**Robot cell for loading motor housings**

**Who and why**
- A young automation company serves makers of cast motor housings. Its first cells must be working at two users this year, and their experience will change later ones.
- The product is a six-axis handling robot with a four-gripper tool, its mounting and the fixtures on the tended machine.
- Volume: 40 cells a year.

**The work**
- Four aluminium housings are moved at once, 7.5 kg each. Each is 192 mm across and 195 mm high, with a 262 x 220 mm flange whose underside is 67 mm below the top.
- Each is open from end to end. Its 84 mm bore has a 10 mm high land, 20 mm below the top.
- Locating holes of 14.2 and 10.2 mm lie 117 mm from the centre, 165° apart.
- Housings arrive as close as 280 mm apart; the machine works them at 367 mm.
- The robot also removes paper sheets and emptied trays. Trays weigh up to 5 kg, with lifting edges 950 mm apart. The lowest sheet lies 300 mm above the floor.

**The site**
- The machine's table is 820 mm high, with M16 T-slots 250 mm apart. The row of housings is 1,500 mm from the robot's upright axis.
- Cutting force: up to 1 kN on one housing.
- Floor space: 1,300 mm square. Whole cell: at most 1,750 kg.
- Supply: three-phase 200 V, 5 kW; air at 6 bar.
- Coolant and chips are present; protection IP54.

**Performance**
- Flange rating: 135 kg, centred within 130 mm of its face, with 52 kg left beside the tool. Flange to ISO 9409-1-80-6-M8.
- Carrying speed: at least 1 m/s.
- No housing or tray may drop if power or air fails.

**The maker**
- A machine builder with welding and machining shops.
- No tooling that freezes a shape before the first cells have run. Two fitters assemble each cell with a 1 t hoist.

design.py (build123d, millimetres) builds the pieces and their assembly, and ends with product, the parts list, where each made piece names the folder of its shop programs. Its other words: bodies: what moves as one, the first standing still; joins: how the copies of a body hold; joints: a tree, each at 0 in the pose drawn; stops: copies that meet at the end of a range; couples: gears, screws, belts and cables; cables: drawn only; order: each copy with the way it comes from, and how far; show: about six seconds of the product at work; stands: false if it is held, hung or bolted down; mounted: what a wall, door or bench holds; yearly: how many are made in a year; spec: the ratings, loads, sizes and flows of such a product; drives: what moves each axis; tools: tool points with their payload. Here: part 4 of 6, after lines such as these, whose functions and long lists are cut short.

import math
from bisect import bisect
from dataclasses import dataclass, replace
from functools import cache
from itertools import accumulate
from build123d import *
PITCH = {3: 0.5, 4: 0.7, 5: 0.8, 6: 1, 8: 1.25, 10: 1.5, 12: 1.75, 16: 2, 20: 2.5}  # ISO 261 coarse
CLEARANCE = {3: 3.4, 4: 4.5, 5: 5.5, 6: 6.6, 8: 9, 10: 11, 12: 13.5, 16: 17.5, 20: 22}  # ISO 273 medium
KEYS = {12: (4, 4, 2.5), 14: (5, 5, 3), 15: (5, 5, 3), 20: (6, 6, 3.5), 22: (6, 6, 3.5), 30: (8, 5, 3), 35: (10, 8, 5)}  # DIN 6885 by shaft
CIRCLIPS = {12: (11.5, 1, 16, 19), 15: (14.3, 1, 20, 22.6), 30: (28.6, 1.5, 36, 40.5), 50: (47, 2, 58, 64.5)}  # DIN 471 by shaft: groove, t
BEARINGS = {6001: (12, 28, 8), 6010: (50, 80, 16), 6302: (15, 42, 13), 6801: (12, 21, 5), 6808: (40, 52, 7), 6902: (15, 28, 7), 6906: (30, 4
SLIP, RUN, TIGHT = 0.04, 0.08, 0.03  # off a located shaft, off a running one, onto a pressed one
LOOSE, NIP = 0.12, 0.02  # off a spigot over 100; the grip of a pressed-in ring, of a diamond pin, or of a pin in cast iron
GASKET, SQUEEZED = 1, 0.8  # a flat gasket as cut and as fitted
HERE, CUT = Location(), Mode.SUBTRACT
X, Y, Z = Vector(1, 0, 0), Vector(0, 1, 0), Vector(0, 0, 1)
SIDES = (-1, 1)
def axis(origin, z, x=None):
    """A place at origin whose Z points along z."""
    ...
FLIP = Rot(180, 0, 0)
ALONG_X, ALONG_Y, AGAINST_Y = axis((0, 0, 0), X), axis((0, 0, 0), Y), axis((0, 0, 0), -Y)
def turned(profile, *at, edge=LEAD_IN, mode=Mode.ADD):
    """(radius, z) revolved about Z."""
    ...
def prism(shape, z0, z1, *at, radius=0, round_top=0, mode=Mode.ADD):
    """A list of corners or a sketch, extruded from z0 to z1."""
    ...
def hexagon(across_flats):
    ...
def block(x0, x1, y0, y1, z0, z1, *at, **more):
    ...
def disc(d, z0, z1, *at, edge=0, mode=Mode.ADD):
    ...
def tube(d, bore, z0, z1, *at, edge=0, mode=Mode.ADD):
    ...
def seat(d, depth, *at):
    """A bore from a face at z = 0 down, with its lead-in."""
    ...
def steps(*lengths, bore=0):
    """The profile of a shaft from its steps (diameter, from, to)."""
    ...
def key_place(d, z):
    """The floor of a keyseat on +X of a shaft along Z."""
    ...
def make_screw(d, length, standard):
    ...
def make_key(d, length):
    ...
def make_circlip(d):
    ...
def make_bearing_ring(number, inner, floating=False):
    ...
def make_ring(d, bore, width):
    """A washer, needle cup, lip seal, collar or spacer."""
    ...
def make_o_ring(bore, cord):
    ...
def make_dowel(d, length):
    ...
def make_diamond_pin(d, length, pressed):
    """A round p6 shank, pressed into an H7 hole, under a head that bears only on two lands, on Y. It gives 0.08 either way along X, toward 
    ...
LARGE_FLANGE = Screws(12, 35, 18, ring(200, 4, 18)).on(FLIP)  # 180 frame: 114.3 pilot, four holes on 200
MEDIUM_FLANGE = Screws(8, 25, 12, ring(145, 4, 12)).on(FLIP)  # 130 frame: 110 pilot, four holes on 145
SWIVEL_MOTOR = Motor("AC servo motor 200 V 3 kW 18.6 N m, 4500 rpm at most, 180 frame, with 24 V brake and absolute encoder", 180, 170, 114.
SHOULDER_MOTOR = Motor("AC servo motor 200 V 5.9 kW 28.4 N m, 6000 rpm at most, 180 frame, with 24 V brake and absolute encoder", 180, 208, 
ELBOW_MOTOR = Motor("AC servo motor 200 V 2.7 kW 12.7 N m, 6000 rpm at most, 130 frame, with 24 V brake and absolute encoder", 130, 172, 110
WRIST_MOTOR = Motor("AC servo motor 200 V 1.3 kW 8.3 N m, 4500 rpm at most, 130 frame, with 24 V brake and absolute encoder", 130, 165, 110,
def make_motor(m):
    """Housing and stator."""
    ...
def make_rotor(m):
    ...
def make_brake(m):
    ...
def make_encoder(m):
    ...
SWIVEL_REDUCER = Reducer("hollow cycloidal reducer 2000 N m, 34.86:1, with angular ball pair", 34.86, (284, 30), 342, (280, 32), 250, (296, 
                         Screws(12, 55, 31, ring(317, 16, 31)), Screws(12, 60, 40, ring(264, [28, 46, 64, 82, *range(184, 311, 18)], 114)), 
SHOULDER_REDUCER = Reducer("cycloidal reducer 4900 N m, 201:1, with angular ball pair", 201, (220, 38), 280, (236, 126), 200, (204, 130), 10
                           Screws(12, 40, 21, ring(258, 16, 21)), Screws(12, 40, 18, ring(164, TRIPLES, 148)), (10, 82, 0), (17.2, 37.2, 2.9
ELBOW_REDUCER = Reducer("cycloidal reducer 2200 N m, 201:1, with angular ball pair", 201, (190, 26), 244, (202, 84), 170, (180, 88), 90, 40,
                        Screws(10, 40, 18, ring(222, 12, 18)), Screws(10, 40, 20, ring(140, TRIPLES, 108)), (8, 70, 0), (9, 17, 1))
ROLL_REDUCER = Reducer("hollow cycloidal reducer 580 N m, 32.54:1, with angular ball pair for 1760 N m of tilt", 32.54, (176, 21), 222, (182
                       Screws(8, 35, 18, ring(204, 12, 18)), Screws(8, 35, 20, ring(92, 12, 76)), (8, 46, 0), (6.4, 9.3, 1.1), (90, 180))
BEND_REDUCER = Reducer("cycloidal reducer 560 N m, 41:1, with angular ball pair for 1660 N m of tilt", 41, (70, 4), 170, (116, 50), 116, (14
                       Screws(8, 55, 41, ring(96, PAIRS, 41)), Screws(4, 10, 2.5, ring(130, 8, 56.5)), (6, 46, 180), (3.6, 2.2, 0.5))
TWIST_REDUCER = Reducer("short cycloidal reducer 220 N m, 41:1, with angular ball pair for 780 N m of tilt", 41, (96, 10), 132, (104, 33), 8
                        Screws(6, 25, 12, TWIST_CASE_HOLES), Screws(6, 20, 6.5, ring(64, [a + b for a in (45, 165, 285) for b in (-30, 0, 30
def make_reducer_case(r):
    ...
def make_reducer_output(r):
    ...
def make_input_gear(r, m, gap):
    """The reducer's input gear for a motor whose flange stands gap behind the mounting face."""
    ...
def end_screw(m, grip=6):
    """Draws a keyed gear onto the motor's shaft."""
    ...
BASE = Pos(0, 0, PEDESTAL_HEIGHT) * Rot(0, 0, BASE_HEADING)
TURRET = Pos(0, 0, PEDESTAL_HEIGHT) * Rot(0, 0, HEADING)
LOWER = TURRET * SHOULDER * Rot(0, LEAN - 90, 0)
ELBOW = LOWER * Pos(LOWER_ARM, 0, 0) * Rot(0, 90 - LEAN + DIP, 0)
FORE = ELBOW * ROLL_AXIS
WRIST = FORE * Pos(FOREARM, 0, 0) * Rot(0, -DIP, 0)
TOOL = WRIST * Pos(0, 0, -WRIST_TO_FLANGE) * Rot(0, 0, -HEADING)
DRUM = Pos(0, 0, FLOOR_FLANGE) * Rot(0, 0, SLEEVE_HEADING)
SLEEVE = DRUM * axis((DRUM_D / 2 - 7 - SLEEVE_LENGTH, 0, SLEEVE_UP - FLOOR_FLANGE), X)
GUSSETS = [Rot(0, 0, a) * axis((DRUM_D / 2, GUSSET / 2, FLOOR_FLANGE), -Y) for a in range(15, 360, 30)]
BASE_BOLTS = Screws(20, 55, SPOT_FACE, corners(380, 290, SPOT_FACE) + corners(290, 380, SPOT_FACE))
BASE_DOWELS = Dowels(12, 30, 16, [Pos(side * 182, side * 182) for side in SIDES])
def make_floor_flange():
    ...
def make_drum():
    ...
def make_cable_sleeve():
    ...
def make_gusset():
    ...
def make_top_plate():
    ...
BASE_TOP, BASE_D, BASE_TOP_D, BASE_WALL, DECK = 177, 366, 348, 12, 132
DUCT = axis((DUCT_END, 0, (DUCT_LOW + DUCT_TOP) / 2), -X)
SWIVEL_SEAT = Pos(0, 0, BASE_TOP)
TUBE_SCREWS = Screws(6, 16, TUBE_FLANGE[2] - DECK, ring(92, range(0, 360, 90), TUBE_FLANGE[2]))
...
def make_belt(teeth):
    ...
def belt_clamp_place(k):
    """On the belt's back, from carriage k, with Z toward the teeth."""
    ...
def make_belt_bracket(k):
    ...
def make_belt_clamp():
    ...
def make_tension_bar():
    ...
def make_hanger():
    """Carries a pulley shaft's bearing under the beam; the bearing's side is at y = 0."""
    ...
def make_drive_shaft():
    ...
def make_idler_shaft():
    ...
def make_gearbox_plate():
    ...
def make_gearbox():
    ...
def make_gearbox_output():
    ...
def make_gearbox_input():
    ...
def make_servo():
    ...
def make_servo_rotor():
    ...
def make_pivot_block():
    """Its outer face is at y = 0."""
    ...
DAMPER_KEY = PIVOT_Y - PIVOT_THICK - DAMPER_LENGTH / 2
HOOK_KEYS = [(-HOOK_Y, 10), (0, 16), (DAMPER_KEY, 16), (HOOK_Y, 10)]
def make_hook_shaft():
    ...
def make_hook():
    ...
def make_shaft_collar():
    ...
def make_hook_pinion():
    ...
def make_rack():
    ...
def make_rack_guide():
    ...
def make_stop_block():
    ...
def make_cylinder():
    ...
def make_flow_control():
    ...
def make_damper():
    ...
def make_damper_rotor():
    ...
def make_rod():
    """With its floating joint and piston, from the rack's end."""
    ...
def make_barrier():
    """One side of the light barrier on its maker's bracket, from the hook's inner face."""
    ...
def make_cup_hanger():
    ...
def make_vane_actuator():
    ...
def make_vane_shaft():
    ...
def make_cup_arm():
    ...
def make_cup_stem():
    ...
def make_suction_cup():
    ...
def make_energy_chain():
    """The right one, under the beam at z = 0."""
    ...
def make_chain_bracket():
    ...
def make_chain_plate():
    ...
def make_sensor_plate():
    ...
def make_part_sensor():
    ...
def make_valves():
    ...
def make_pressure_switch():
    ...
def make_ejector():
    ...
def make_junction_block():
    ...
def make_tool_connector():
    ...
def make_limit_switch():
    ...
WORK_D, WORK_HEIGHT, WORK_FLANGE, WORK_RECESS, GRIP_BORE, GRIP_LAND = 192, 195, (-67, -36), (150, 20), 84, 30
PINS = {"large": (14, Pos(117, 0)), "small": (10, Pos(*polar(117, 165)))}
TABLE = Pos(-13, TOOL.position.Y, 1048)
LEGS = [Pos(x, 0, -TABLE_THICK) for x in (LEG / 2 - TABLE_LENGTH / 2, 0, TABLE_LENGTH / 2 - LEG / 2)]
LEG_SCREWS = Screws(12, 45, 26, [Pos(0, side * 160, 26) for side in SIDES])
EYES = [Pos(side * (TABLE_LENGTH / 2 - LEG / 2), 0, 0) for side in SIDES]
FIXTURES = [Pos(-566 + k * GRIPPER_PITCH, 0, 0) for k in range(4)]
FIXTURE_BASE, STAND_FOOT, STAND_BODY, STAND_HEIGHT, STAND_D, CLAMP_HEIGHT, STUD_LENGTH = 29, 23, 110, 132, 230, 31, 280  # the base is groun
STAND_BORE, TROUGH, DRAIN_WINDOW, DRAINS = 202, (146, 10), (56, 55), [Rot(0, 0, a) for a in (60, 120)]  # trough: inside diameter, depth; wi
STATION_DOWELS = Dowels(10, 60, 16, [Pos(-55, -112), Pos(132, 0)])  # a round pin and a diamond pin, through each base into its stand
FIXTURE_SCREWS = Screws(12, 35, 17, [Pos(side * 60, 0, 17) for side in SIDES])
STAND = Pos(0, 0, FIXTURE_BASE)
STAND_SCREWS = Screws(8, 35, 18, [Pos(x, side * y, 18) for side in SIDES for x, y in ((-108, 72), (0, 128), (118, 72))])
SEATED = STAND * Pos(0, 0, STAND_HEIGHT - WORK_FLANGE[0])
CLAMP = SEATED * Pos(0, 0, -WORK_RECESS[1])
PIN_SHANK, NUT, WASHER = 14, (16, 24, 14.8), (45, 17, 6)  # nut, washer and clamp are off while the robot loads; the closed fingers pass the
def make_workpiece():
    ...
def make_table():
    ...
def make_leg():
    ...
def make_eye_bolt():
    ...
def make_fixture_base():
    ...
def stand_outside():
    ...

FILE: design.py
def stand_room():
    with BuildPart() as room:
        turned(steps((STAND_BORE, 0, STAND_BODY - 14), (WORK_D - 5, STAND_BODY - 14, STAND_HEIGHT)), edge=0)
        half, height = DRAIN_WINDOW[0] / 2, DRAIN_WINDOW[1]
        prism([(-half, 0), (half, 0), (half, height, 16), (-half, height, 16)], TROUGH[0] / 2, STAND_BORE, *[d * ALONG_X for d in DRAINS])
        block(-12, 12, -136, 136, 0, 5, radius=8)  # room for the heads of the screws that hold it on the machine
    return room.part


def make_stand():
    with BuildPart() as stand:
        add(stand_outside())
        add(stand_room(), mode=CUT)
        seat(WORK_D + 2, STAND_HEIGHT - STAND_BODY + 14, Pos(0, 0, STAND_HEIGHT))
        for d, place in PINS.values():
            seat(d - 2, PIN_SHANK + 2, place * Pos(0, 0, STAND_HEIGHT))
        STAND_SCREWS.clear(6)
        STATION_DOWELS.on(STAND.inverse()).over(FIXTURE_BASE)
    return stand.part


def make_centre_pin(d):
    with BuildPart() as pin:
        turned([(0, -PIN_SHANK), ((d - 2 + NIP) / 2, -PIN_SHANK), ((d - 2 + NIP) / 2, 0), (d / 2, 0), (d / 2, 18), (d / 2 - 2, 24), (0, 24)])
    return pin.part


def make_clamp():
    with BuildPart() as clamp:
        tube(WORK_RECESS[0] - 5, CLEARANCE[16], 0, CLAMP_HEIGHT, edge=2)
    return clamp.part


def make_stud():
    with BuildPart() as stud:
        disc(16, -STUD_LENGTH, 0, edge=0.6)
    return stud.part


def make_nut(d, across_flats, height):
    with BuildPart() as nut:
        prism(hexagon(across_flats), 0, height)
        disc(d, 0, height, mode=CUT)
    return nut.part


# ================================================================ where the units stand
S_SEAT, L_SEAT, U_SEAT = BASE * SWIVEL_SEAT, TURRET * SHOULDER_SEAT, ELBOW * ELBOW_SEAT
S_OUTPUT, L_OUTPUT = TURRET * SWIVEL_SEAT, LOWER * REDUCER_ON_ARM[0]
GEARS = ELBOW * GEARBOX
R_SEAT, B_SEAT, T_SEAT = GEARS * ROLL_SEAT, FORE * CENTRE * BEND_SEAT, WRIST * TWIST_SEAT
B_OUTPUT, T_OUTPUT = WRIST * BEND_SEAT, TOOL * FLIP * TWIST_OUTPUT
S_MOTOR, S_ROTOR, L_MOTOR, U_MOTOR = TURRET * SWIVEL_DRIVE, TURRET * SWIVEL_ROTOR, TURRET * SHOULDER_DRIVE, ELBOW * ELBOW_DRIVE
W_MOTORS, W_ROTORS = [GEARS * p for p in WRIST_DRIVES.values()], [GEARS * p for p in WRIST_ROTORS.values()]
L_GAP, U_GAP = SHOULDER_PAD - UPRIGHT_RIGHT, ELBOW_PAD - ELBOW_FLANGE
SHAFTS = [CROSS_SHAFT, LOWER_SHAFT]
SLIDES = [BEAM * c for c in CARRIAGES]
GRIPPERS = [s * GRIPPER for s in SLIDES]
CLAMPS = [s * belt_clamp_place(k) for k, s in enumerate(SLIDES)] + [SLIDES[1] * BELT_END * belt_clamp_place(1)]
HOOK_SHAFTS = [BEAM * h for h in HOOK_AXES]
HOOKS = [h * Pos(0, 0, side * HOOK_Y) for h in HOOK_SHAFTS for side in SIDES]
DAMPERS = [BEAM * PIVOTS[k] * DAMPER for k in (0, 3)]
CUP_STEMS = CUP_STEM.on(*CUPS).on(BEAM).places
PIVOT_BEARINGS = [BEAM * p * axis((0, 0, HOOK_Z), -Y) for p in PIVOTS]
HANGER_BEARINGS = [BEAM * h * axis((0, 0, SHAFT_Z), Y) for h in HANGERS]
PULLEY_SHAFTS = [BEAM * DRIVE_AXIS, BEAM * IDLER_AXIS]
STATIONS = [TABLE * f for f in FIXTURES]
BRACKETS = [TURRET * BRACKET_SEAT, GEARS * TAB_BRACKET]
SADDLES = [BRACKETS[0] * BRACKET_SADDLE, *(LOWER * c * COVER_SADDLE for c in COVERS), BRACKETS[1] * BRACKET_SADDLE, ELBOW * GUARD * GUARD_SADDLE, BASE * BASE_SADDLE]
IN_JOINT = Pos(0, 0, (SQUEEZED - GASKET) / 2)
JAW_BODIES = [f"jaw {k}{j}" for k in "1234" for j in "abc"]
CARRIAGE_BODIES = [f"carriage {k}" for k in "1234"]
ROTORS = [f"{k} rotor" for k in TRAINS]
HOOK_BODIES, CUP_BODIES, LIP_BODIES = ([f"{side} {part}" for side in ("left", "right")] for part in ("hooks", "cup", "lip"))

# Each set of screws, and the bodies over which its copies are shared out in turn.
FASTENERS = {
    "Base bolt": (BASE_BOLTS.on(BASE), ["frame"]),
    "Bottom cover screw": (BOTTOM_SCREWS.on(BASE * BOTTOM), ["frame"]),
    "Stop guide screw": (STOP_GUIDE_SCREWS.on(BASE * SWIVEL_STOP), ["frame"]),
    "Cable tube screw": (TUBE_SCREWS.on(BASE), ["frame"]),
    "Connector plate screw": (PLATE_SCREWS.on(BASE * PANEL), ["frame"]),
    "Earth screw": (EARTH_SCREW.on(BASE * PANEL), ["frame"]),
    "Socket screw": (SOCKET_SCREWS.on(*SOCKETS).on(BASE * PANEL), ["frame"]),
    "Board screw": (BOARD_SCREWS.on(BASE * PANEL * BOARD), ["frame"]),
    "Battery screw": (BATTERY_SCREWS.on(BASE * PANEL * BATTERY), ["frame"]),
    "Swivel case screw": (SWIVEL_REDUCER.case_screws.on(S_SEAT), ["frame"]),
    "Centre wheel screw": (WHEEL_SCREWS.on(TURRET * CENTRE_WHEEL), ["centre wheel"]),
    "Turret screw": (SWIVEL_REDUCER.output_screws.on(S_OUTPUT), ["turret"]),
    "Swivel pinion screw": (PINION_SCREW.on(S_ROTOR), ["swivel rotor"]),
    "Large motor screw": (LARGE_FLANGE.on(S_MOTOR, L_MOTOR), ["turret"]),
    "Turret grease plug": (TURRET_PLUGS.on(TURRET), ["turret"]),
    "Base grease plug": (BASE_PLUG.on(BASE), ["frame"]),
    "Bracket screw": (BRACKET_SCREWS.on(*BRACKETS), ["turret", "elbow"]),
    "Shoulder case screw": (SHOULDER_REDUCER.case_screws.on(L_SEAT), ["turret"]),
    "Shoulder gear screw": (end_screw(SHOULDER_MOTOR).on(L_MOTOR), ["shoulder rotor"]),
    "Shoulder output screw": (SHOULDER_REDUCER.output_screws.on(L_OUTPUT), ["lower arm"]),
    "Arm cover screw": (COVER_SCREWS.on(*COVERS).on(LOWER), ["lower arm"]),
    "Saddle screw": (SADDLE_SCREWS.on(SADDLES[0], *SADDLES[3:5]), ["turret", "elbow", "elbow"]),
    "Base saddle screw": (SADDLE_SCREWS.on(SADDLES[5]), ["frame"]),
    "Guard screw": (GUARD_SCREWS.on(ELBOW * GUARD), ["elbow"]),
    "Arm saddle screw": (ARM_SADDLE_SCREWS.on(*COVERS).on(LOWER), ["lower arm"]),
    "Elbow output screw": (ELBOW_REDUCER.output_screws.on(U_SEAT), ["lower arm"]),
    "Elbow case screw": (ELBOW_REDUCER.case_screws.on(U_SEAT), ["elbow"]),
    "Elbow gear screw": (end_screw(ELBOW_MOTOR).on(U_MOTOR), ["elbow rotor"]),
    "Medium motor screw": (MEDIUM_FLANGE.on(U_MOTOR, *W_MOTORS), ["elbow"]),
    "Elbow grease plug": (ELBOW_PLUGS.on(ELBOW), ["elbow"]),
    "Roll case screw": (ROLL_REDUCER.case_screws.on(R_SEAT), ["elbow"]),
    "Roll wheel screw": (ROLL_WHEEL_SCREWS.on(GEARS), ["roll wheel"]),
    "Motor plate screw": (MOTOR_PLATE_SCREWS.on(GEARS), ["elbow"]),
    "Gear room plug": (PLATE_PLUG.on(GEARS), ["elbow"]),
    "Wrist pinion screw": (end_screw(WRIST_MOTOR).on(*W_ROTORS), ROTORS),
    "Roll output screw": (ROLL_REDUCER.output_screws.on(R_SEAT), ["forearm"]),
    "Forearm screw": (ROOT_SCREWS.on(GEARS), ["forearm"]),
    "Clip screw": (CLIP_SCREWS.on(FORE), ["forearm"]),
    "Keeper screw": (KEEPER_SCREW.on(FORE), ["forearm"]),
    "Head grease plug": (HEAD_PLUGS.on(FORE), ["forearm"]),
    "Bend case screw": (BEND_REDUCER.case_screws.on(B_SEAT), ["forearm"]),
    "Bend output screw": (YOKE_SCREWS.on(B_OUTPUT), ["wrist"]),
    "Wrist cap screw": (BEND_REDUCER.output_screws.on(B_OUTPUT), ["wrist"]),
    "Cartridge screw": (CARTRIDGE_SCREWS.on(*CARTRIDGES).on(WRIST), ["wrist"]),
    "Gear cover screw": (GEAR_COVER_SCREWS.on(WRIST * AGAINST_Y), ["wrist"]),
    "Cover grease plug": (COVER_PLUGS.on(WRIST * AGAINST_Y), ["wrist"]),
    "Wrist grease plug": (WRIST_PLUGS.on(WRIST), ["wrist"]),
    "Twist case screw": (TWIST_REDUCER.case_screws.on(T_SEAT), ["wrist"]),
    "Twist output screw": (TWIST_REDUCER.output_screws.on(T_OUTPUT), ["tool"]),
    "Flange screw": (FLANGE_SCREWS.on(TOOL * FLIP), ["tool"]),
    "Adapter screw": (ADAPTER_SCREWS.on(TOOL), ["tool"]),

    "Web top screw": (WEB_TOP_SCREWS.on(WEBS[0], WEBS[2]).on(BEAM * BOX), ["tool"]),
    "Web foot screw": (WEB_FOOT_SCREWS.on(*WEBS).on(BEAM * BOX), ["tool"]),
    "Box side screw": (WEB_SIDE_SCREWS.on(*WEBS).on(*BOX_SIDES).on(BEAM * BOX), ["tool"]),
    "Rail screw": (RAIL_SCREWS.on(*RAILS).on(BEAM), ["tool"]),
    "Block screw": (BLOCK_SCREWS.on(*BLOCKS).on(*SLIDES), CARRIAGE_BODIES),
    "Gripper screw": (GRIPPER_SCREWS.on(*GRIPPERS), CARRIAGE_BODIES),
    "Finger screw": (FINGER_SCREWS.on(*JAWS).on(*GRIPPERS), JAW_BODIES),
    "Belt bracket screw": (EDGE_HOLES.on(*[s * CARRIAGE_EDGES[end, 1] for s, (_, _, end) in zip(SLIDES, BELT_RUNS)]), CARRIAGE_BODIES),
    "Belt clamp screw": (CLAMP_SCREWS.on(*CLAMPS), [*CARRIAGE_BODIES, "carriage 2"]),
    "Edge plate screw": (EDGE_HOLES.on(CHAIN_PLATES[0], SENSOR_PLATE, CHAIN_PLATES[1]).on(BEAM), ["carriage 1", "carriage 2", "carriage 4"]),
    "Chain end screw": (CHAIN_END_SCREW.on(*CHAIN_PLATES).on(BEAM), ["carriage 1", "carriage 4"]),
    "Chain top screw": (CHAIN_TOP_SCREWS.on(*CHAINS).on(BEAM), ["tool"]),
    "Sensor screw": (SENSOR_SCREWS.on(BEAM * SENSOR_PLATE), ["carriage 2"]),
    "Hanger screw": (HANGER_SCREWS.on(*HANGERS).on(BEAM), ["tool"]),
    "Tension bar screw": (BAR_SCREWS.on(BEAM), ["tool"]),
    "Jack screw": (JACK_SCREWS.on(BEAM), ["tool"]),
    "Gearbox plate screw": (GEARBOX_PLATE_SCREWS.on(BEAM * PITCH_DRIVE), ["tool"]),
    "Gearbox screw": (GEARBOX_SCREWS.on(BEAM * PITCH_DRIVE), ["tool"]),
    "Servo screw": (SERVO_SCREWS.on(BEAM * PITCH_DRIVE * SERVO), ["tool"]),
    "Pivot screw": (PIVOT_SCREWS.on(*PIVOTS).on(BEAM), ["tool"]),
    "Hook set screw": (HOOK_SET_SCREW.on(*HOOKS), HOOK_BODIES),
    "Pinion set screw": (PINION_SET_SCREW.on(*HOOK_SHAFTS), HOOK_BODIES),
    "Barrier screw": (BARRIER_SCREWS.on(*BARRIERS).on(HOOK_SHAFTS[0]), ["left hooks"]),
    "Cylinder screw": (CYLINDER_SCREWS.on(*CYLINDERS).on(BEAM), ["tool"]),
    "Rack guide screw": (GUIDE_SCREWS.on(*RACK_GUIDES).on(BEAM), ["tool"]),
    "Stop screw": (STOP_SCREWS.on(*RACK_STOPS, *END_STOPS).on(BEAM), ["tool"]),
    "Rack stop screw": (RACK_STOP_SCREW.on(*RACK_STOPS).on(BEAM), ["tool"]),
    "Damper screw": (DAMPER_SCREWS.on(*DAMPERS), ["tool"]),
    "Cup hanger screw": (CUP_HANGER_SCREWS.on(*CUPS).on(BEAM), ["tool"]),
    "Vane actuator screw": (VANE_SCREWS.on(*CUPS).on(BEAM), ["tool"]),
    "Cup arm set screw": (CUP_SET_SCREW.on(*CUPS).on(BEAM), CUP_BODIES),
    "Unit screw": (UNIT_SCREWS.on(VALVES, EJECTOR, JUNCTION, TOOL_PLUG).on(BEAM), ["tool"]),
    "Limit switch screw": (SWITCH_SCREWS.on(BEAM * LIMIT_SWITCH), ["tool"]),
    "Leg screw": (LEG_SCREWS.on(*LEGS).on(TABLE), ["frame"]),
    "Fixture screw": (FIXTURE_SCREWS.on(*STATIONS), ["frame"]),
    "Stand screw": (STAND_SCREWS.on(STAND).on(*STATIONS), ["frame"]),
}
# Each set of dowels, its body, and the copies that they are pressed into in turn.
DOWELS = {
    "Base dowel": (BASE_DOWELS.round_pin().on(BASE), "frame", ["Top plate-1"]),
    "Base diamond pin": (BASE_DOWELS.diamond_pin().on(BASE), "frame", ["Top plate-1"]),
    "Plate dowel": (PLATE_DOWELS.round_pin().on(GEARS), "elbow", ["Elbow housing-1"]),
    "Plate diamond pin": (PLATE_DOWELS.diamond_pin().on(GEARS), "elbow", ["Elbow housing-1"]),
    "Cover dowel": (COVER_DOWELS.round_pin().on(WRIST * AGAINST_Y), "wrist", ["Wrist body-1"]),
    "Cover diamond pin": (COVER_DOWELS.diamond_pin().on(WRIST * AGAINST_Y), "wrist", ["Wrist body-1"]),
    "Flange diamond pin": (FLANGE_DOWEL.diamond_pin().on(TOOL * FLIP), "tool", ["Tool flange-1"]),
    "Adapter diamond pin": (ADAPTER_DOWEL.diamond_pin().on(TOOL), "tool", ["Box top-1"]),
    "Web foot dowel": (WEB_FOOT_DOWEL.on(WEBS[0], WEBS[2]).on(BEAM * BOX), "tool", ["Box web-1", "Box web-3"]),
    "Web top dowel": (WEB_TOP_DOWEL.on(WEBS[0], WEBS[2]).on(BEAM * BOX), "tool", ["Box web-1", "Box web-3"]),
    "Gearbox dowel": (GEARBOX_DOWELS.round_pin().on(BEAM * PITCH_DRIVE), "tool", ["Beam-1"]),
    "Gearbox diamond pin": (GEARBOX_DOWELS.diamond_pin().on(BEAM * PITCH_DRIVE), "tool", ["Beam-1"]),
    "Station dowel": (STATION_DOWELS.round_pin().on(*STATIONS), "frame", ["Fixture plate-1"]),
    "Station diamond pin": (STATION_DOWELS.diamond_pin().on(*STATIONS), "frame", ["Fixture plate-1"]),
}


def dowelled(name):
    dowels = DOWELS[name][0]
    pin = make_diamond_pin(dowels.d, dowels.length, dowels.pressed) if "diamond" in name else make_dowel(dowels.d, dowels.length)
    return [place * Pos(0, 0, -dowels.pressed) * pin for place in dowels.places]


def screwed(name):
    screws = FASTENERS[name][0]
    return [place * make_screw(screws.d, screws.length, screws.standard) for place in screws.places]


def at(places, piece):
    return [place * piece for place in places]


def up(z):
    return Pos(0, 0, z)


if __name__ == "__main__":
    large_mitre, small_mitre, housing = make_mitre_gear(*LARGE_MITRE), make_mitre_gear(*SMALL_MITRE), make_workpiece()
    assembly = Compound(children=[
        HERE * make_floor_flange(),  # Floor flange-1
        DRUM * make_drum(),  # Drum-1
        SLEEVE * make_cable_sleeve(),  # Cable sleeve-1
        *at(GUSSETS, make_gusset()),  # Gusset
        BASE * make_top_plate(),  # Top plate-1
        BASE * make_base(),  # Base-1
        BASE * BOTTOM * up(-SQUEEZED) * IN_JOINT * make_bottom_gasket(),  # Bottom gasket-1
        BASE * BOTTOM * make_bottom_cover(),  # Bottom cover-1
        BASE * BOTTOM * up(BOTTOM_SHEET) * make_bush(*DRAIN),  # Drain grommet-1
        BASE * SWIVEL_STOP * make_stop_guide(),  # Stop guide-1
        BASE * SWIVEL_STOP * make_stop_pin(),  # Stop pin-1
        BASE * up(DECK) * IN_JOINT * make_tube_gasket(),  # Tube gasket-1
        BASE * DUCT * IN_JOINT * make_panel_gasket(),  # Panel gasket-1
        BASE * PANEL * EARTH * FLIP * make_ring(*EARTH_LUG),  # Earth lug-1
        BASE * PANEL * EARTH * FLIP * up(EARTH_LUG[2]) * make_nut(*SMALL_NUT),  # Earth nut-1
        BASE * make_cable_tube(),  # Cable tube-1
        TURRET * make_tube_grommet(),  # Tube grommet-1
        BASE * PANEL * make_connector_plate(),  # Connector plate-1
        BASE * PANEL * SOCKETS[0] * make_socket(),  # Socket-1
        BASE * PANEL * SOCKETS[1] * make_socket(),  # Wrist socket-1
        BASE * PANEL * SOCKETS[2] * make_socket(),  # Signal socket-1
        BASE * PANEL * AIR_INLET * make_air_inlet(),  # Air inlet-1
        BASE * PANEL * AIR_INLET * up(-PLATE_SHEET) * FLIP * make_nut(12, 18, 6),  # Air inlet nut-1
        *at([BASE * PANEL * p for p in STANDOFFS], make_ring(4.2, 3, STANDOFF)),  # Standoff
        BASE * PANEL * BOARD * make_battery_board(),  # Battery board-1
        BASE * PANEL * BATTERY * make_battery(),  # Encoder battery-1
        S_SEAT * up(0.8) * make_o_ring(*SWIVEL_REDUCER.seal),  # Swivel O-ring-1
        S_SEAT * make_reducer_case(SWIVEL_REDUCER),  # Swivel reducer-1
        S_OUTPUT * make_reducer_output(SWIVEL_REDUCER),  # Swivel output-1
        S_OUTPUT * up(SWIVEL_REDUCER.output[1] - 0.8) * make_o_ring(*SWIVEL_REDUCER.output_seal),  # Swivel output O-ring-1
        S_OUTPUT * make_swivel_input(),  # Swivel input-1
        TURRET * CENTRE_WHEEL * make_centre_wheel(),  # Centre wheel-1
        TURRET * make_turret(),  # Turret-1
        TURRET * up(TURRET_ROOF) * make_ring(*LIP_SEAL),  # Lip seal-1
        S_MOTOR * up(PINION_BEARING) * make_bearing_ring(6010, False, True),  # Pinion bearing-1
        S_MOTOR * up(PINION_BEARING) * make_bearing_ring(6010, True, True),  # Pinion bearing inner-1
        S_ROTOR * make_swivel_pinion(),  # Swivel pinion-1
        S_ROTOR * up(PINION_BEARING) * FLIP * make_circlip(50),  # Pinion circlip-1
        S_MOTOR * make_motor(SWIVEL_MOTOR),  # Swivel motor-1
        S_ROTOR * make_rotor(SWIVEL_MOTOR),  # Swivel rotor-1
        S_MOTOR * make_brake(SWIVEL_MOTOR),  # Swivel brake-1
        S_MOTOR * make_encoder(SWIVEL_MOTOR),  # Swivel encoder-1
        *at([m * up(-0.8) for m in (S_MOTOR, L_MOTOR)], make_o_ring(*SWIVEL_MOTOR.seal)),  # Large motor O-ring
        *at([TURRET * f for f in STOP_FACES], make_buffer()),  # Buffer
        *at(BRACKETS, make_harness_bracket()),  # Harness bracket
        *at(SADDLES, make_saddle()),  # Saddle
        L_SEAT * up(0.8) * make_o_ring(*SHOULDER_REDUCER.seal),  # Shoulder O-ring-1
        L_SEAT * make_reducer_case(SHOULDER_REDUCER),  # Shoulder reducer-1
        L_OUTPUT * make_reducer_output(SHOULDER_REDUCER),  # Shoulder output-1
        L_MOTOR * up(L_GAP) * make_input_gear(SHOULDER_REDUCER, SHOULDER_MOTOR, L_GAP),  # Shoulder input-1
        L_MOTOR * make_motor(SHOULDER_MOTOR),  # Shoulder motor-1
        L_MOTOR * make_rotor(SHOULDER_MOTOR),  # Shoulder rotor-1
        L_MOTOR * make_brake(SHOULDER_MOTOR),  # Shoulder brake-1
        L_MOTOR * make_encoder(SHOULDER_MOTOR),  # Shoulder encoder-1
        LOWER * make_lower_arm(),  # Lower arm-1
        *at([LOWER * c for c in COVERS], make_arm_cover()),  # Arm cover
        U_SEAT * make_reducer_output(ELBOW_REDUCER),  # Elbow output-1
        U_SEAT * make_reducer_case(ELBOW_REDUCER),  # Elbow reducer-1
        U_SEAT * up(0.8) * make_o_ring(*ELBOW_REDUCER.seal),  # Elbow O-ring-1
        U_MOTOR * up(U_GAP) * make_input_gear(ELBOW_REDUCER, ELBOW_MOTOR, U_GAP),  # Elbow input-1
        U_MOTOR * make_motor(ELBOW_MOTOR),  # Elbow motor-1
        U_MOTOR * make_rotor(ELBOW_MOTOR),  # Elbow rotor-1
        U_MOTOR * make_brake(ELBOW_MOTOR),  # Elbow brake-1
        U_MOTOR * make_encoder(ELBOW_MOTOR),  # Elbow encoder-1
        ELBOW * make_elbow_housing(),  # Elbow housing-1
        ELBOW * GUARD * make_harness_guard(),  # Harness guard-1
        GEARS * make_motor_plate(),  # Motor plate-1
        GEARS * TAB_HOLE * up(GEARBOX_BACK - MOTOR_PLATE) * FLIP * make_bush(*SMALL_BUSH),  # Small cable bush-1
        *at([m * up(-0.8) for m in (U_MOTOR, *W_MOTORS)], make_o_ring(*WRIST_MOTOR.seal)),  # Medium motor O-ring
        *at(W_MOTORS, make_motor(WRIST_MOTOR)),  # Wrist motor
        *at(W_ROTORS, make_rotor(WRIST_MOTOR)),  # Wrist rotor
        *at(W_MOTORS, make_brake(WRIST_MOTOR)),  # Wrist brake
        *at(W_MOTORS, make_encoder(WRIST_MOTOR)),  # Wrist encoder
        W_ROTORS[0] * make_wrist_pinion("roll"),  # Roll pinion-1
        W_ROTORS[1] * make_wrist_pinion("bend"),  # Bend pinion-1
        W_ROTORS[2] * make_wrist_pinion("twist"),  # Twist pinion-1
        GEARS * make_roll_wheel(),  # Roll wheel-1
        GEARS * up(TRAINS["bend"][2]) * make_bend_wheel(),  # Bend wheel-1
        GEARS * up(TRAINS["twist"][2]) * make_twist_wheel(),  # Twist wheel-1
        R_SEAT * up(0.8) * make_o_ring(*ROLL_REDUCER.seal),  # Roll O-ring-1
        R_SEAT * make_reducer_case(ROLL_REDUCER),  # Roll reducer-1
        R_SEAT * make_reducer_output(ROLL_REDUCER),  # Roll output-1
        R_SEAT * up(ROLL_REDUCER.output[1] - 0.8) * make_o_ring(*ROLL_REDUCER.output_seal),  # Roll output O-ring-1
        R_SEAT * make_roll_input(),  # Roll input-1
        GEARS * make_forearm_root(),  # Forearm root-1
        FORE * make_forearm(),  # Forearm-1
        FORE * CENTRE * ALONG_X * up(HEAD_FRONT) * make_head_cap(),  # Head cap-1
        FORE * CLIPS[0] * make_cable_clip(),  # Cable clip-1
        FORE * CLIPS[1] * make_cable_guide(),  # Cable guide-1
        GEARS * make_bend_shaft(),  # Bend shaft-1
        GEARS * make_twist_shaft(),  # Twist shaft-1
        *at([GEARS * up(z) for z in (REAR_BEARING, FRONT_BEARING)], make_bearing_ring(6906, False)),  # Tube bearing
        *at([GEARS * up(z) for z in (REAR_BEARING, FRONT_BEARING)], make_bearing_ring(6906, True)),  # Tube bearing inner
        GEARS * up(GEARBOX_BACK - 6) * make_bearing_ring(6801, False),  # Tail bearing-1
        GEARS * up(GEARBOX_BACK - 6) * make_bearing_ring(6801, True),  # Tail bearing inner-1
        *at([GEARS * up(z) for z in (BEND_SHAFT_BACK, BEND_SHAFT_FRONT - NEEDLE[2])], make_ring(NEEDLE[0], NEEDLE[1] + SLIP, NEEDLE[2])),  # Needle cup
        *at([GEARS * up(z) for z in (BEND_SHAFT_BACK - THRUST[2], BEND_SHAFT_FRONT)], make_ring(*THRUST)),  # Thrust washer
        GEARS * up(TRAINS["twist"][2] + TWIST_WHEEL_HUB) * make_ring(*WAVE_SPRING),  # Wave spring-1
        BEND_PINION * up(LARGE_MITRE[4]) * make_ring(*LARGE_SHIM),  # Large shim-1
        *at([s * up(z) for z in (SMALL_MITRE[4], SPUR_SHIM) for s in SHAFTS], make_ring(*SMALL_SHIM)),  # Small shim
        *at([BEND_PINION, BEND_GEAR], large_mitre),  # Large mitre gear
        *at([BEND_PINION, *SHAFTS, TWIST_GEAR], small_mitre),  # Small mitre gear
        *at([GEARS * key_place(30, z) for z in BEND_KEYS], make_key(30, 16)),  # Tube key
        *at([*(GEARS * key_place(12, z) for z in TWIST_KEYS), *(s * key_place(12, sum(SMALL_MITRE[3:5]) / 2) for s in SHAFTS)], make_key(12, GEAR_KEY)),  # Gear key
        *at([s * key_place(12, SPUR_KEY) for s in SHAFTS], make_key(12, GEAR_KEY)),  # Spur key
        *at([GEARS * up(TRAINS["bend"][2]) * FLIP, GEARS * up(TRAINS["bend"][2] + BEND_WHEEL_HUB), *(p * up(LARGE_MITRE[3]) * FLIP for p in (BEND_PINION, BEND_GEAR))], make_circlip(30)),  # Large circlip
        *at([GEARS * up(TRAINS["twist"][2]) * FLIP, *(p * up(SMALL_MITRE[3]) * FLIP for p in (BEND_PINION, *SHAFTS, TWIST_GEAR)), *(p * up(SPUR_FRONT) for p in (*SHAFTS, WRIST * IDLER))], make_circlip(12)),  # Small circlip
        B_SEAT * up(0.8) * make_o_ring(*BEND_REDUCER.seal),  # Bend O-ring-1
        B_SEAT * make_bend_carrier(),  # Bend reducer-1
        B_OUTPUT * make_bend_output(),  # Bend output-1
        B_OUTPUT * up(BEND_REDUCER.output[1] - 0.8) * make_o_ring(*CAP_SEAL),  # Cap O-ring-1
        BEND_GEAR * up(BEND_FLOOR) * make_stub_input(BEND_REDUCER, LARGE_MITRE, BEND_FLOOR, 16),  # Bend input-1
        FORE * CENTRE * AGAINST_Y * up(HEAD_HALF - WRIST_SEAL[2]) * make_ring(*WRIST_SEAL),  # Wrist seal-1
        FORE * CENTRE * AGAINST_Y * up(SUPPORT_BEARING) * make_bearing_ring(6808, False),  # Support bearing-1
        FORE * CENTRE * AGAINST_Y * up(SUPPORT_BEARING) * make_bearing_ring(6808, True),  # Support bearing inner-1
        WRIST * make_wrist_body(),  # Wrist body-1
        WRIST * ALONG_Y * make_wrist_cap(),  # Wrist cap-1

        *at([WRIST * c for c in CARTRIDGES], make_cartridge()),  # Cartridge
        *at(SHAFTS, make_cross_shaft()),  # Cross shaft
        *at([s * up(z) for s in SHAFTS for z in CARTRIDGE_BEARINGS], make_bearing_ring(6902, False)),  # Cartridge bearing
        *at([s * up(z) for s in SHAFTS for z in CARTRIDGE_BEARINGS], make_bearing_ring(6902, True)),  # Cartridge bearing inner
        CROSS_SHAFT * up(SPUR_FRONT) * FLIP * make_upper_spur(),  # Upper spur-1
        LOWER_SHAFT * up(SPUR_FRONT) * FLIP * make_lower_spur(),  # Lower spur-1
        WRIST * IDLER * make_idler_pin(),  # Idler pin-1
        IDLER_GEAR * up(SPUR_FRONT - SPUR_FACE) * make_idler_gear(),  # Idler gear-1
        IDLER_GEAR * up(SPUR_FRONT - BEARINGS[6001][2]) * make_bearing_ring(6001, False),  # Idler bearing-1
        IDLER_GEAR * up(SPUR_FRONT - BEARINGS[6001][2]) * make_bearing_ring(6001, True),  # Idler bearing inner-1
        IDLER_GEAR * up(SPUR_FRONT) * make_bore_circlip(*IDLER_CLIP),  # Idler circlip-1
        WRIST * AGAINST_Y * make_gear_cover(),  # Gear cover-1
        WRIST * AGAINST_Y * up(CHEEK_OUT) * IN_JOINT * make_cover_gasket(),  # Cover gasket-1
        T_SEAT * up(0.8) * make_o_ring(*TWIST_REDUCER.seal),  # Twist O-ring-1
        T_SEAT * make_reducer_case(TWIST_REDUCER),  # Twist reducer-1
        T_OUTPUT * make_reducer_output(TWIST_REDUCER),  # Twist output-1
        TWIST_GEAR * up(TWIST_FACE - LOWER_DROP) * make_stub_input(TWIST_REDUCER, SMALL_MITRE, TWIST_FACE - LOWER_DROP, GEAR_KEY),  # Twist input-1
        TOOL * FLIP * make_tool_flange(),  # Tool flange-1
        TOOL * make_adapter(),  # Adapter-1
        BEAM * BOX * make_box_top(),  # Box top-1
        *at([BEAM * BOX * w for w in WEBS], make_box_web()),  # Box web
        *at([BEAM * BOX * s for s in BOX_SIDES], make_box_side()),  # Box side
        BEAM * make_beam(),  # Beam-1
        *at([BEAM * b for b in BUSHES], make_bush(*LARGE_BUSH)),  # Large cable bush
        BEAM * make_tension_bar(),  # Tension bar-1
        *at([BEAM * p * up(TENSION_BAR[0] - TENSION_BAR[1] - JACK_SCREWS.grip) * FLIP for p in JACK_SCREWS.places], make_nut(*SMALL_NUT)),  # Jack nut
        *at([BEAM * r for r in RAILS], make_rail()),  # Rail
        *at([s * b for s in SLIDES for b in BLOCKS], make_rail_block()),  # Rail block
        *at(SLIDES, make_carriage()),  # Carriage
        *at([s * f * up(-FLOAT_BUSH[2]) for s in SLIDES for f in FLOATS], make_ring(*FLOAT_BUSH)),  # Float bush
        *at([s * f for s in SLIDES for f in FLOATS], make_float_core()),  # Float core
        *at(GRIPPERS, make_gripper()),  # Gripper
        *at([g * j for g in GRIPPERS for j in JAWS], make_jaw()),  # Jaw
        *at([g * j for g in GRIPPERS for j in JAWS], make_finger()),  # Finger
        *at([SLIDES[k] * HELD for k in (0, 1, 3)], housing),  # Workpiece
        *at([SLIDES[2] * HELD, *(s * SEATED for s in STATIONS)], housing),  # Clear workpiece
        SLIDES[0] * make_belt_bracket(0),  # Belt bracket A-1
        SLIDES[1] * make_belt_bracket(1),  # Belt bracket B-1
        SLIDES[2] * make_belt_bracket(2),  # Belt bracket C-1
        SLIDES[3] * make_belt_bracket(3),  # Belt bracket D-1
        *at(CLAMPS, make_belt_clamp()),  # Belt clamp
        *at([BEAM * h for h in HANGERS], make_hanger()),  # Hanger
        *at(HANGER_BEARINGS + PIVOT_BEARINGS, make_bearing_ring(6302, False)),  # Tool bearing
        *at(HANGER_BEARINGS + PIVOT_BEARINGS, make_bearing_ring(6302, True)),  # Tool bearing inner
        PULLEY_SHAFTS[0] * make_drive_shaft(),  # Drive shaft-1
        PULLEY_SHAFTS[1] * make_idler_shaft(),  # Idler shaft-1
        *at([s * key_place(15, PULLEY_Y + PULLEY_WIDTH) for s in PULLEY_SHAFTS], make_key(15, 40)),  # Pulley key
        PULLEY_SHAFTS[0] * key_place(20, GEARBOX_KEY) * make_key(20, 40),  # Gearbox key-1
        *at([p * up(BEARINGS[6302][2]) for p in HANGER_BEARINGS], make_circlip(15)),  # Pulley circlip
        *at([s * up(PULLEY_YS[0]) for s in PULLEY_SHAFTS], make_pulley(PULLEY_TEETH[0])),  # Large pulley
        *at([s * up(PULLEY_YS[1]) for s in PULLEY_SHAFTS], make_pulley(PULLEY_TEETH[1])),  # Small pulley
        PULLEY_SHAFTS[1] * up(PULLEY_YS[0]) * make_belt(PULLEY_TEETH[0]),  # Outer belt-1
        PULLEY_SHAFTS[1] * up(PULLEY_YS[1]) * make_belt(PULLEY_TEETH[1]),  # Inner belt-1
        BEAM * PITCH_DRIVE * make_gearbox_plate(),  # Gearbox plate-1
        BEAM * PITCH_DRIVE * make_gearbox(),  # Gearbox-1
        BEAM * PITCH_DRIVE * AGAINST_Y * make_gearbox_output(),  # Gearbox output-1
        BEAM * PITCH_DRIVE * SERVO * make_gearbox_input(),  # Gearbox input-1
        BEAM * PITCH_DRIVE * SERVO * make_servo(),  # Pitch servo-1
        BEAM * PITCH_DRIVE * SERVO * make_servo_rotor(),  # Pitch rotor-1
        *at([BEAM * p for p in PIVOTS], make_pivot_block()),  # Pivot block
        *at(HOOK_SHAFTS, make_hook_shaft()),  # Hook shaft
        *at([p * FLIP for p in PIVOT_BEARINGS], make_shaft_collar()),  # Shaft collar
        *at([h * key_place(15, 0) for h in HOOKS], make_key(15, HOOK_KEYS[0][1])),  # Hook key
        *at([h * key_place(15, 0) for h in HOOK_SHAFTS], make_key(15, HOOK_KEYS[1][1])),  # Pinion key
        *at(HOOKS, make_hook()),  # Hook
        *at(HOOK_SHAFTS, make_hook_pinion()),  # Hook pinion
        *at([h * key_place(15, DAMPER_KEY) for h in HOOK_SHAFTS], make_key(15, HOOK_KEYS[2][1])),  # Damper key
        *at(DAMPERS, make_damper()),  # Damper
        *at([h * up(PIVOT_Y - PIVOT_THICK) * FLIP for h in HOOK_SHAFTS], make_damper_rotor()),  # Damper rotor
        *at([BEAM * r for r in RACKS], make_rack()),  # Rack
        *at([BEAM * g for g in RACK_GUIDES], make_rack_guide()),  # Rack guide
        *at([BEAM * s for s in RACK_STOPS + END_STOPS], make_stop_block()),  # Stop block
        *at([BEAM * c for c in CYLINDERS], make_cylinder()),  # Cylinder
        *at([BEAM * r for r in RODS], make_rod()),  # Rod
        *at([BEAM * f for f in FLOW_CONTROLS], make_flow_control()),  # Flow control
        *at([p * up(-STOP_BLOCK) * FLIP for p in RACK_STOP_SCREW.on(*RACK_STOPS).on(BEAM).places], make_nut(*STOP_NUT)),  # Stop nut
        *at([HOOK_SHAFTS[0] * b for b in BARRIERS], make_barrier()),  # Light barrier
        *at([BEAM * c for c in CUPS], make_cup_hanger()),  # Cup hanger
        *at([BEAM * c for c in CUPS], make_vane_actuator()),  # Vane actuator
        *at([BEAM * c for c in CUPS], make_vane_shaft()),  # Vane shaft
        *at([BEAM * c for c in CUPS], make_cup_arm()),  # Cup arm
        *at(CUP_STEMS, make_cup_stem()),  # Cup stem
        *at(CUP_STEMS, make_suction_cup()),  # Suction cup
        *at([BEAM * c for c in CHAINS], make_energy_chain()),  # Energy chain
        *at([BEAM * c for c in CHAINS], make_chain_bracket()),  # Chain bracket
        *at([BEAM * p for p in CHAIN_PLATES], make_chain_plate()),  # Chain plate
        BEAM * SENSOR_PLATE * make_sensor_plate(),  # Sensor plate-1
        BEAM * SENSOR_PLATE * make_part_sensor(),  # Part sensor-1
        BEAM * VALVES * make_valves(),  # Valve manifold-1
        BEAM * VALVES * PRESSURE_PORT.places[0] * make_pressure_switch(),  # Pressure switch-1
        BEAM * EJECTOR * make_ejector(),  # Ejector-1
        BEAM * JUNCTION * make_junction_block(),  # Junction block-1
        BEAM * TOOL_PLUG * make_tool_connector(),  # Tool connector-1
        BEAM * LIMIT_SWITCH * make_limit_switch(),  # Limit switch-1
        TABLE * make_table(),  # Fixture plate-1
        *at([TABLE * p for p in LEGS], make_leg()),  # Leg
        *at([TABLE * p for p in EYES], make_eye_bolt()),  # Eye bolt
        *at(STATIONS, make_fixture_base()),  # Fixture base
        *at([s * STAND for s in STATIONS], make_stand()),  # Stand
        *at([s * STAND * PINS["large"][1] * up(STAND_HEIGHT) for s in STATIONS], make_centre_pin(PINS["large"][0])),  # Large centre pin
        *at([s * STAND * PINS["small"][1] * up(STAND_HEIGHT) for s in STATIONS], make_centre_pin(PINS["small"][0])),  # Small centre pin
        *at([s * up(STUD_LENGTH + 5) for s in STATIONS], make_stud()),  # Stud
        *at([s * CLAMP for s in STATIONS], make_clamp()),  # Clamp
        *at([s * CLAMP * up(CLAMP_HEIGHT) for s in STATIONS], make_ring(*WASHER)),  # Clamp washer
        *at([s * CLAMP * up(CLAMP_HEIGHT + WASHER[2]) for s in STATIONS], make_nut(*NUT)),  # Clamp nut
        *at([s * STAND for s in STATIONS], make_nut(*NUT)),  # Lock nut
        *dowelled("Base dowel"),  # Base dowel
        *dowelled("Base diamond pin"),  # Base diamond pin
        *dowelled("Plate dowel"),  # Plate dowel
        *dowelled("Plate diamond pin"),  # Plate diamond pin
        *dowelled("Cover dowel"),  # Cover dowel
        *dowelled("Cover diamond pin"),  # Cover diamond pin
        *dowelled("Flange diamond pin"),  # Flange diamond pin
        *dowelled("Adapter diamond pin"),  # Adapter diamond pin
        *dowelled("Web foot dowel"),  # Web foot dowel
        *dowelled("Web top dowel"),  # Web top dowel
        *dowelled("Gearbox dowel"),  # Gearbox dowel
        *dowelled("Gearbox diamond pin"),  # Gearbox diamond pin
        *dowelled("Station dowel"),  # Station dowel
        *dowelled("Station diamond pin"),  # Station diamond pin
        *screwed("Base bolt"),  # Base bolt
        *screwed("Bottom cover screw"),  # Bottom cover screw
        *screwed("Stop guide screw"),  # Stop guide screw
        *screwed("Cable tube screw"),  # Cable tube screw
        *screwed("Connector plate screw"),  # Connector plate screw
        *screwed("Earth screw"),  # Earth screw
        *screwed("Socket screw"),  # Socket screw
        *screwed("Board screw"),  # Board screw
        *screwed("Battery screw"),  # Battery screw
        *screwed("Swivel case screw"),  # Swivel case screw
        *screwed("Centre wheel screw"),  # Centre wheel screw
        *screwed("Turret screw"),  # Turret screw
        *screwed("Swivel pinion screw"),  # Swivel pinion screw
        *screwed("Large motor screw"),  # Large motor screw
        *screwed("Turret grease plug"),  # Turret grease plug
        *screwed("Base grease plug"),  # Base grease plug
        *screwed("Bracket screw"),  # Bracket screw
        *screwed("Shoulder case screw"),  # Shoulder case screw
        *screwed("Shoulder gear screw"),  # Shoulder gear screw
        *screwed("Shoulder output screw"),  # Shoulder output screw
        *screwed("Arm cover screw"),  # Arm cover screw
        *screwed("Saddle screw"),  # Saddle screw
        *screwed("Base saddle screw"),  # Base saddle screw
        *screwed("Guard screw"),  # Guard screw
        *screwed("Arm saddle screw"),  # Arm saddle screw
        *screwed("Elbow output screw"),  # Elbow output screw
        *screwed("Elbow case screw"),  # Elbow case screw
        *screwed("Elbow gear screw"),  # Elbow gear screw
        *screwed("Medium motor screw"),  # Medium motor screw
        *screwed("Elbow grease plug"),  # Elbow grease plug
        *screwed("Roll case screw"),  # Roll case screw
        *screwed("Roll wheel screw"),  # Roll wheel screw
        *screwed("Motor plate screw"),  # Motor plate screw
        *screwed("Gear room plug"),  # Gear room plug
        *screwed("Wrist pinion screw"),  # Wrist pinion screw
        *screwed("Roll output screw"),  # Roll output screw
        *screwed("Forearm screw"),  # Forearm screw
        *screwed("Clip screw"),  # Clip screw
        *screwed("Keeper screw"),  # Keeper screw
        *screwed("Head grease plug"),  # Head grease plug
        *screwed("Bend case screw"),  # Bend case screw
        *screwed("Bend output screw"),  # Bend output screw
        *screwed("Wrist cap screw"),  # Wrist cap screw
        *screwed("Cartridge screw"),  # Cartridge screw
        *screwed("Gear cover screw"),  # Gear cover screw
        *screwed("Cover grease plug"),  # Cover grease plug
        *screwed("Wrist grease plug"),  # Wrist grease plug
        *screwed("Twist case screw"),  # Twist case screw
        *screwed("Twist output screw"),  # Twist output screw
        *screwed("Flange screw"),  # Flange screw
        *screwed("Adapter screw"),  # Adapter screw
        *screwed("Web top screw"),  # Web top screw
        *screwed("Web foot screw"),  # Web foot screw
        *screwed("Box side screw"),  # Box side screw
        *screwed("Rail screw"),  # Rail screw
        *screwed("Block screw"),  # Block screw
        *screwed("Gripper screw"),  # Gripper screw
        *screwed("Finger screw"),  # Finger screw
        *screwed("Belt bracket screw"),  # Belt bracket screw
        *screwed("Belt clamp screw"),  # Belt clamp screw
        *screwed("Edge plate screw"),  # Edge plate screw
        *screwed("Chain end screw"),  # Chain end screw
        *screwed("Chain top screw"),  # Chain top screw
        *screwed("Sensor screw"),  # Sensor screw
        *screwed("Hanger screw"),  # Hanger screw
        *screwed("Tension bar screw"),  # Tension bar screw
        *screwed("Jack screw"),  # Jack screw
        *screwed("Gearbox plate screw"),  # Gearbox plate screw
        *screwed("Gearbox screw"),  # Gearbox screw
        *screwed("Servo screw"),  # Servo screw
        *screwed("Pivot screw"),  # Pivot screw
        *screwed("Hook set screw"),  # Hook set screw
        *screwed("Pinion set screw"),  # Pinion set screw
        *screwed("Barrier screw"),  # Barrier screw
        *screwed("Cylinder screw"),  # Cylinder screw
        *screwed("Rack guide screw"),  # Rack guide screw
        *screwed("Stop screw"),  # Stop screw
        *screwed("Rack stop screw"),  # Rack stop screw
        *screwed("Damper screw"),  # Damper screw
        *screwed("Cup hanger screw"),  # Cup hanger screw
        *screwed("Vane actuator screw"),  # Vane actuator screw
        *screwed("Cup arm set screw"),  # Cup arm set screw
        *screwed("Unit screw"),  # Unit screw
        *screwed("Limit switch screw"),  # Limit switch screw
        *screwed("Leg screw"),  # Leg screw
        *screwed("Fixture screw"),  # Fixture screw
        *screwed("Stand screw"),  # Stand screw
    ])


# ================================================================ the product
BLUE, MOTOR_BLUE, GREY, ALU, STEEL, BLACK = "#1b3aa5 paint", "#101c4e paint", "#8f8b86 paint", "#a4a4a8 anodised aluminium", "steel", "black paint"
IRON, A356, AL6061, S235, C45, CRMO, POM = "cast iron", "aluminium A356", "aluminium 6061-T6", "mild steel S235", "steel C45", "alloy steel 42CrMo4", "acetal (POM)"
MADE = {
    (S235, GREY): ["Floor flange", "Drum", "Cable sleeve", "Gusset", "Top plate"],
    (IRON, BLUE): ["Base"],
    ("ductile iron", BLUE): ["Turret", "Lower arm"],
    (A356, BLUE): ["Elbow housing", "Forearm", "Wrist body"],
    (AL6061, BLUE): ["Motor plate", "Forearm root", "Wrist cap", "Gear cover"],
    (S235, BLACK): ["Arm cover", "Harness bracket", "Harness guard", "Bottom cover"],
    (S235, "zinc steel"): ["Connector plate", "Chain plate", "Sensor plate", "Leg"],
    (C45, STEEL): ["Cable tube", "Cartridge", "Idler pin", "Tool flange", "Stop pin"],
    (C45, BLUE): ["Stop guide"],
    ("hardened shaft steel", STEEL): ["Twist shaft", "Drive shaft", "Idler shaft", "Hook shaft"],
    (CRMO, STEEL): ["Centre wheel", "Swivel pinion", "Roll pinion", "Bend pinion", "Twist pinion", "Roll wheel", "Bend wheel", "Twist wheel", "Upper spur", "Lower spur", "Idler gear",
                    "Bend shaft", "Cross shaft", "Finger", "Large centre pin", "Small centre pin"],
    (AL6061, "#b4b4c6 anodised aluminium"): ["Adapter"],
    (AL6061, ALU): ["Box top", "Box web", "Box side", "Beam", "Carriage", "Belt bracket A", "Belt bracket B", "Belt bracket C", "Belt bracket D", "Belt clamp", "Hanger",
                    "Gearbox plate", "Pivot block", "Stop block", "Tension bar", "Cup hanger", "Cup arm"],
    ("aluminium 7075-T6", ALU): ["Hook"],
    ("rubber NBR", "black rubber"): ["Tube gasket", "Panel gasket", "Cover gasket", "Bottom gasket"],
    (POM, "white plastic"): ["Rack guide"],
    ("FR4", "green"): ["Battery board"],
    (S235, "#00465f paint"): ["Fixture plate"],
    (S235, "#85853f paint"): ["Fixture base"],
    (IRON, "#8d7a6c paint"): ["Stand"],
    (C45, "#2f6b33 paint"): ["Clamp"],
}


def bought(name, finish, grams, threads=(), material=STEEL):
    return {"bought": name, "finish": finish, "material": material, "grams": round(grams, 1), **({"threads": list(threads)} if threads else {})}


def male(d, z0, z1, pitch=0):
    return [{"male": True, "d": d, "pitch": pitch or PITCH[d], "from": [0, 0, z0], "to": [0, 0, z1]}]


def motor_pieces(joint, m):
    grams = m.kilograms * 1000
    return {f"{joint} motor": bought(m.name, MOTOR_BLUE, 0.6 * grams), f"{joint} rotor": bought(m.name, STEEL, 0.25 * grams, m.shaft_thread.threads()),
            f"{joint} brake": bought(m.name, "blackened steel", 0.12 * grams), f"{joint} encoder": bought(m.name, MOTOR_BLUE, 0.03 * grams)}


def reducer_pieces(joint, r, input_threads=()):
    case, output, shaft = (1000 * kilograms for kilograms in r.kilograms)
    return {f"{joint} reducer": bought(r.name, MOTOR_BLUE if joint != "Swivel" else BLUE, case), f"{joint} output": bought(r.name, MOTOR_BLUE if joint != "Bend" else BLUE, output, r.output_screws.threads()),
            f"{joint} input": bought(r.name, STEEL, shaft, input_threads), f"{joint} O-ring": {"bought": "ORING {}x{}".format(*r.seal)}}


def bearing_pieces(name, number, grams=0):
    title = "sealed deep groove ball bearing {}-2RS, {} x {} x {}".format(number, *BEARINGS[number])
    return {name + ring_name: bought(title, STEEL, share * grams) if grams else {"bought": f"BEARING {number}"} for ring_name, share in (("", 0.65), (" inner", 0.35))}


def key_piece(d, length):
    width, height, _ = KEYS[d]
    return bought(f"parallel key DIN 6885 {width} x {height} x {length}", STEEL, width * height * length * 0.007)


def diamond_piece(pins):
    return bought(f"hardened diamond locating pin, shank {pins.d} p6 x {pins.pressed}, head {pins.d - SLIP:g} x {pins.length - pins.pressed:g}", STEEL, 0.005 * pins.d ** 2 * pins.length)


def circlip_piece(d):
    return {**bought(f"circlip DIN 471 {d} x {CIRCLIPS[d][1]}", "blackened steel", {12: 0.7, 15: 1.1, 30: 4, 50: 11}[d], material="spring steel"), "flexible": True}


GRIPPER_NAME, RAIL_NAME = "three-jaw gripper with air cylinder, 100 bore, 48 stroke on diameter, 24 centre bore, with two position switches", "profile rail size 25 x 1230 with four blocks"
GEARBOX_NAME, SERVO_NAME = "right-angle planetary gearbox 20:1, 90 frame, 20 hollow output", "AC servo motor 200 V 400 W, 60 frame, with 24 V brake and 24-bit encoder"
CYLINDER_NAME, VANE_NAME = "direct mount air cylinder 40 x 40 with spring-applied rod lock of 1400 N, floating joint and two position switches", "vane actuator, 90 degrees, size 30"
WORKPIECE, CHAIN_NAME = "cast aluminium housing, the work", "energy chain 14 x 24, R 31, with its bracket"
FLOAT_NAME, DAMPER_NAME = "bonded rubber bush 18 x 14, 60 Shore A, on a headed steel core tapped M8", "hydraulic rotary damper, 8 N m at 50 degrees a second both ways, 15 bore with keyway"
CUP_NAME = f"vacuum lifting cylinder, {CUP_STROKE} stroke, M10, with side port, return spring and suction cup 40"
PIECES = {
    **{name: {"folder": name.lower().replace(" ", "_").replace("-", "_"), "material": material, "finish": finish} for (material, finish), names in MADE.items() for name in names},
    **{name: {**bought(WORKPIECE, finish, 7500, material=A356), "prop": True} for name, finish in (("Workpiece", "#5c5c5c paint"), ("Clear workpiece", "clear"))},
    **{name: {"bought": f"{s.standard} M{s.d}x{s.length}"} for name, (s, _) in FASTENERS.items()},
    **{name: diamond_piece(pins) if "diamond" in name else {"bought": f"ISO2338 {pins.d}x{pins.length}"} for name, (pins, _, _) in DOWELS.items()},
    **motor_pieces("Swivel", SWIVEL_MOTOR), **motor_pieces("Shoulder", SHOULDER_MOTOR), **motor_pieces("Elbow", ELBOW_MOTOR), **motor_pieces("Wrist", WRIST_MOTOR),
    **reducer_pieces("Swivel", SWIVEL_REDUCER, WHEEL_SCREWS.on(up(WHEEL_LOW - BASE_TOP)).threads()), **reducer_pieces("Shoulder", SHOULDER_REDUCER), **reducer_pieces("Elbow", ELBOW_REDUCER),
    **reducer_pieces("Roll", ROLL_REDUCER, ROLL_WHEEL_SCREWS.on(ROLL_SEAT.inverse()).threads()), **reducer_pieces("Bend", BEND_REDUCER), **reducer_pieces("Twist", TWIST_REDUCER),
    **bearing_pieces("Pinion bearing", 6010, 260), **bearing_pieces("Tube bearing", 6906, 50), **bearing_pieces("Tail bearing", 6801), **bearing_pieces("Support bearing", 6808, 33),
    **bearing_pieces("Cartridge bearing", 6902), **bearing_pieces("Idler bearing", 6001), **bearing_pieces("Tool bearing", 6302, 82),
    "Large motor O-ring": {"bought": "ORING {}x{}".format(*SWIVEL_MOTOR.seal)}, "Medium motor O-ring": {"bought": "ORING {}x{}".format(*WRIST_MOTOR.seal)},
    **{f"{joint} output O-ring": {"bought": "ORING {}x{}".format(*r.output_seal)} for joint, r in (("Swivel", SWIVEL_REDUCER), ("Roll", ROLL_REDUCER))},
    "Cap O-ring": {"bought": "ORING {}x{}".format(*CAP_SEAL)},
    "Tube key": key_piece(30, 16), "Gear key": key_piece(12, GEAR_KEY), "Spur key": key_piece(12, GEAR_KEY), "Pulley key": key_piece(15, 40), "Gearbox key": key_piece(20, 40),
    "Hook key": key_piece(15, HOOK_KEYS[0][1]), "Pinion key": key_piece(15, HOOK_KEYS[1][1]), "Damper key": key_piece(15, HOOK_KEYS[2][1]),
    "Large circlip": circlip_piece(30), "Small circlip": circlip_piece(12), "Pulley circlip": circlip_piece(15), "Pinion circlip": circlip_piece(50),
    "Idler circlip": {**bought("bore circlip 28 x 1.2 with inverted lugs, for a DIN 472 groove", "blackened steel", 1.8, material="spring steel"), "flexible": True},
    "Socket": bought("keyed modular panel socket 24B, 690 V: 3 contacts of 100 A, 6 of 70 A, and earth", "grey paint", 520, material=A356),
    "Wrist socket": bought("keyed modular panel socket 24B, 500 V: 12 contacts of 40 A, 17 of 10 A, and earth", "grey paint", 440, material=A356),
    "Signal socket": bought("keyed panel socket 24B, 24 V signals: 64 contacts of 10 A", "grey paint", 380, material=A356),
    "Air inlet": bought("bulkhead air union 8 mm, M12 x 1", "brass", 28, male(12, 0, -14, 1), "brass C360"), "Air inlet nut": {"bought": "ISO4035 M12x1"},
    "Earth lug": bought("ring terminal M6 for 6 mm2", "zinc steel", 0.8, material="copper"), **{name: {"bought": "ISO4032 M6"} for name in ("Earth nut", "Jack nut")},
    "Small cable bush": bought("flanged cable grommet 26, 21 bore", "black rubber", 8, material="rubber CR"), "Large cable bush": bought("flanged cable grommet 36, 28 bore", "black rubber", 10, material="rubber CR"),
    "Tube grommet": bought("split multi-hole sealing insert 62, for thirteen leads of 6 to 20", "black rubber", 40, material="rubber NBR"),
    "Drain grommet": bought("drain grommet 13 with duckbill valve", "black rubber", 1, material="rubber NBR"),
    "Standoff": {"bought": f"STANDOFF M3x{STANDOFF}"},
    "Encoder battery": bought("primary lithium battery pack 3.6 V 2 Ah in holder, with fuse and plug", "black plastic", 45, material="ABS"),
    "Lip seal": bought("radial lip seal 70 x 90 x 10", "black rubber", 45, material="rubber NBR"),
    "Wrist seal": bought("radial lip seal 40 x 47 x 4", "black rubber", 5, material="rubber NBR"),
    "Head cap": bought("end cover seal 65 x 8", BLUE, 35, material="rubber NBR"),
    "Buffer": bought("rubber buffer 20 x 15 with M6 stud", "black rubber", 12, male(6, 0, -10), "rubber NR"),
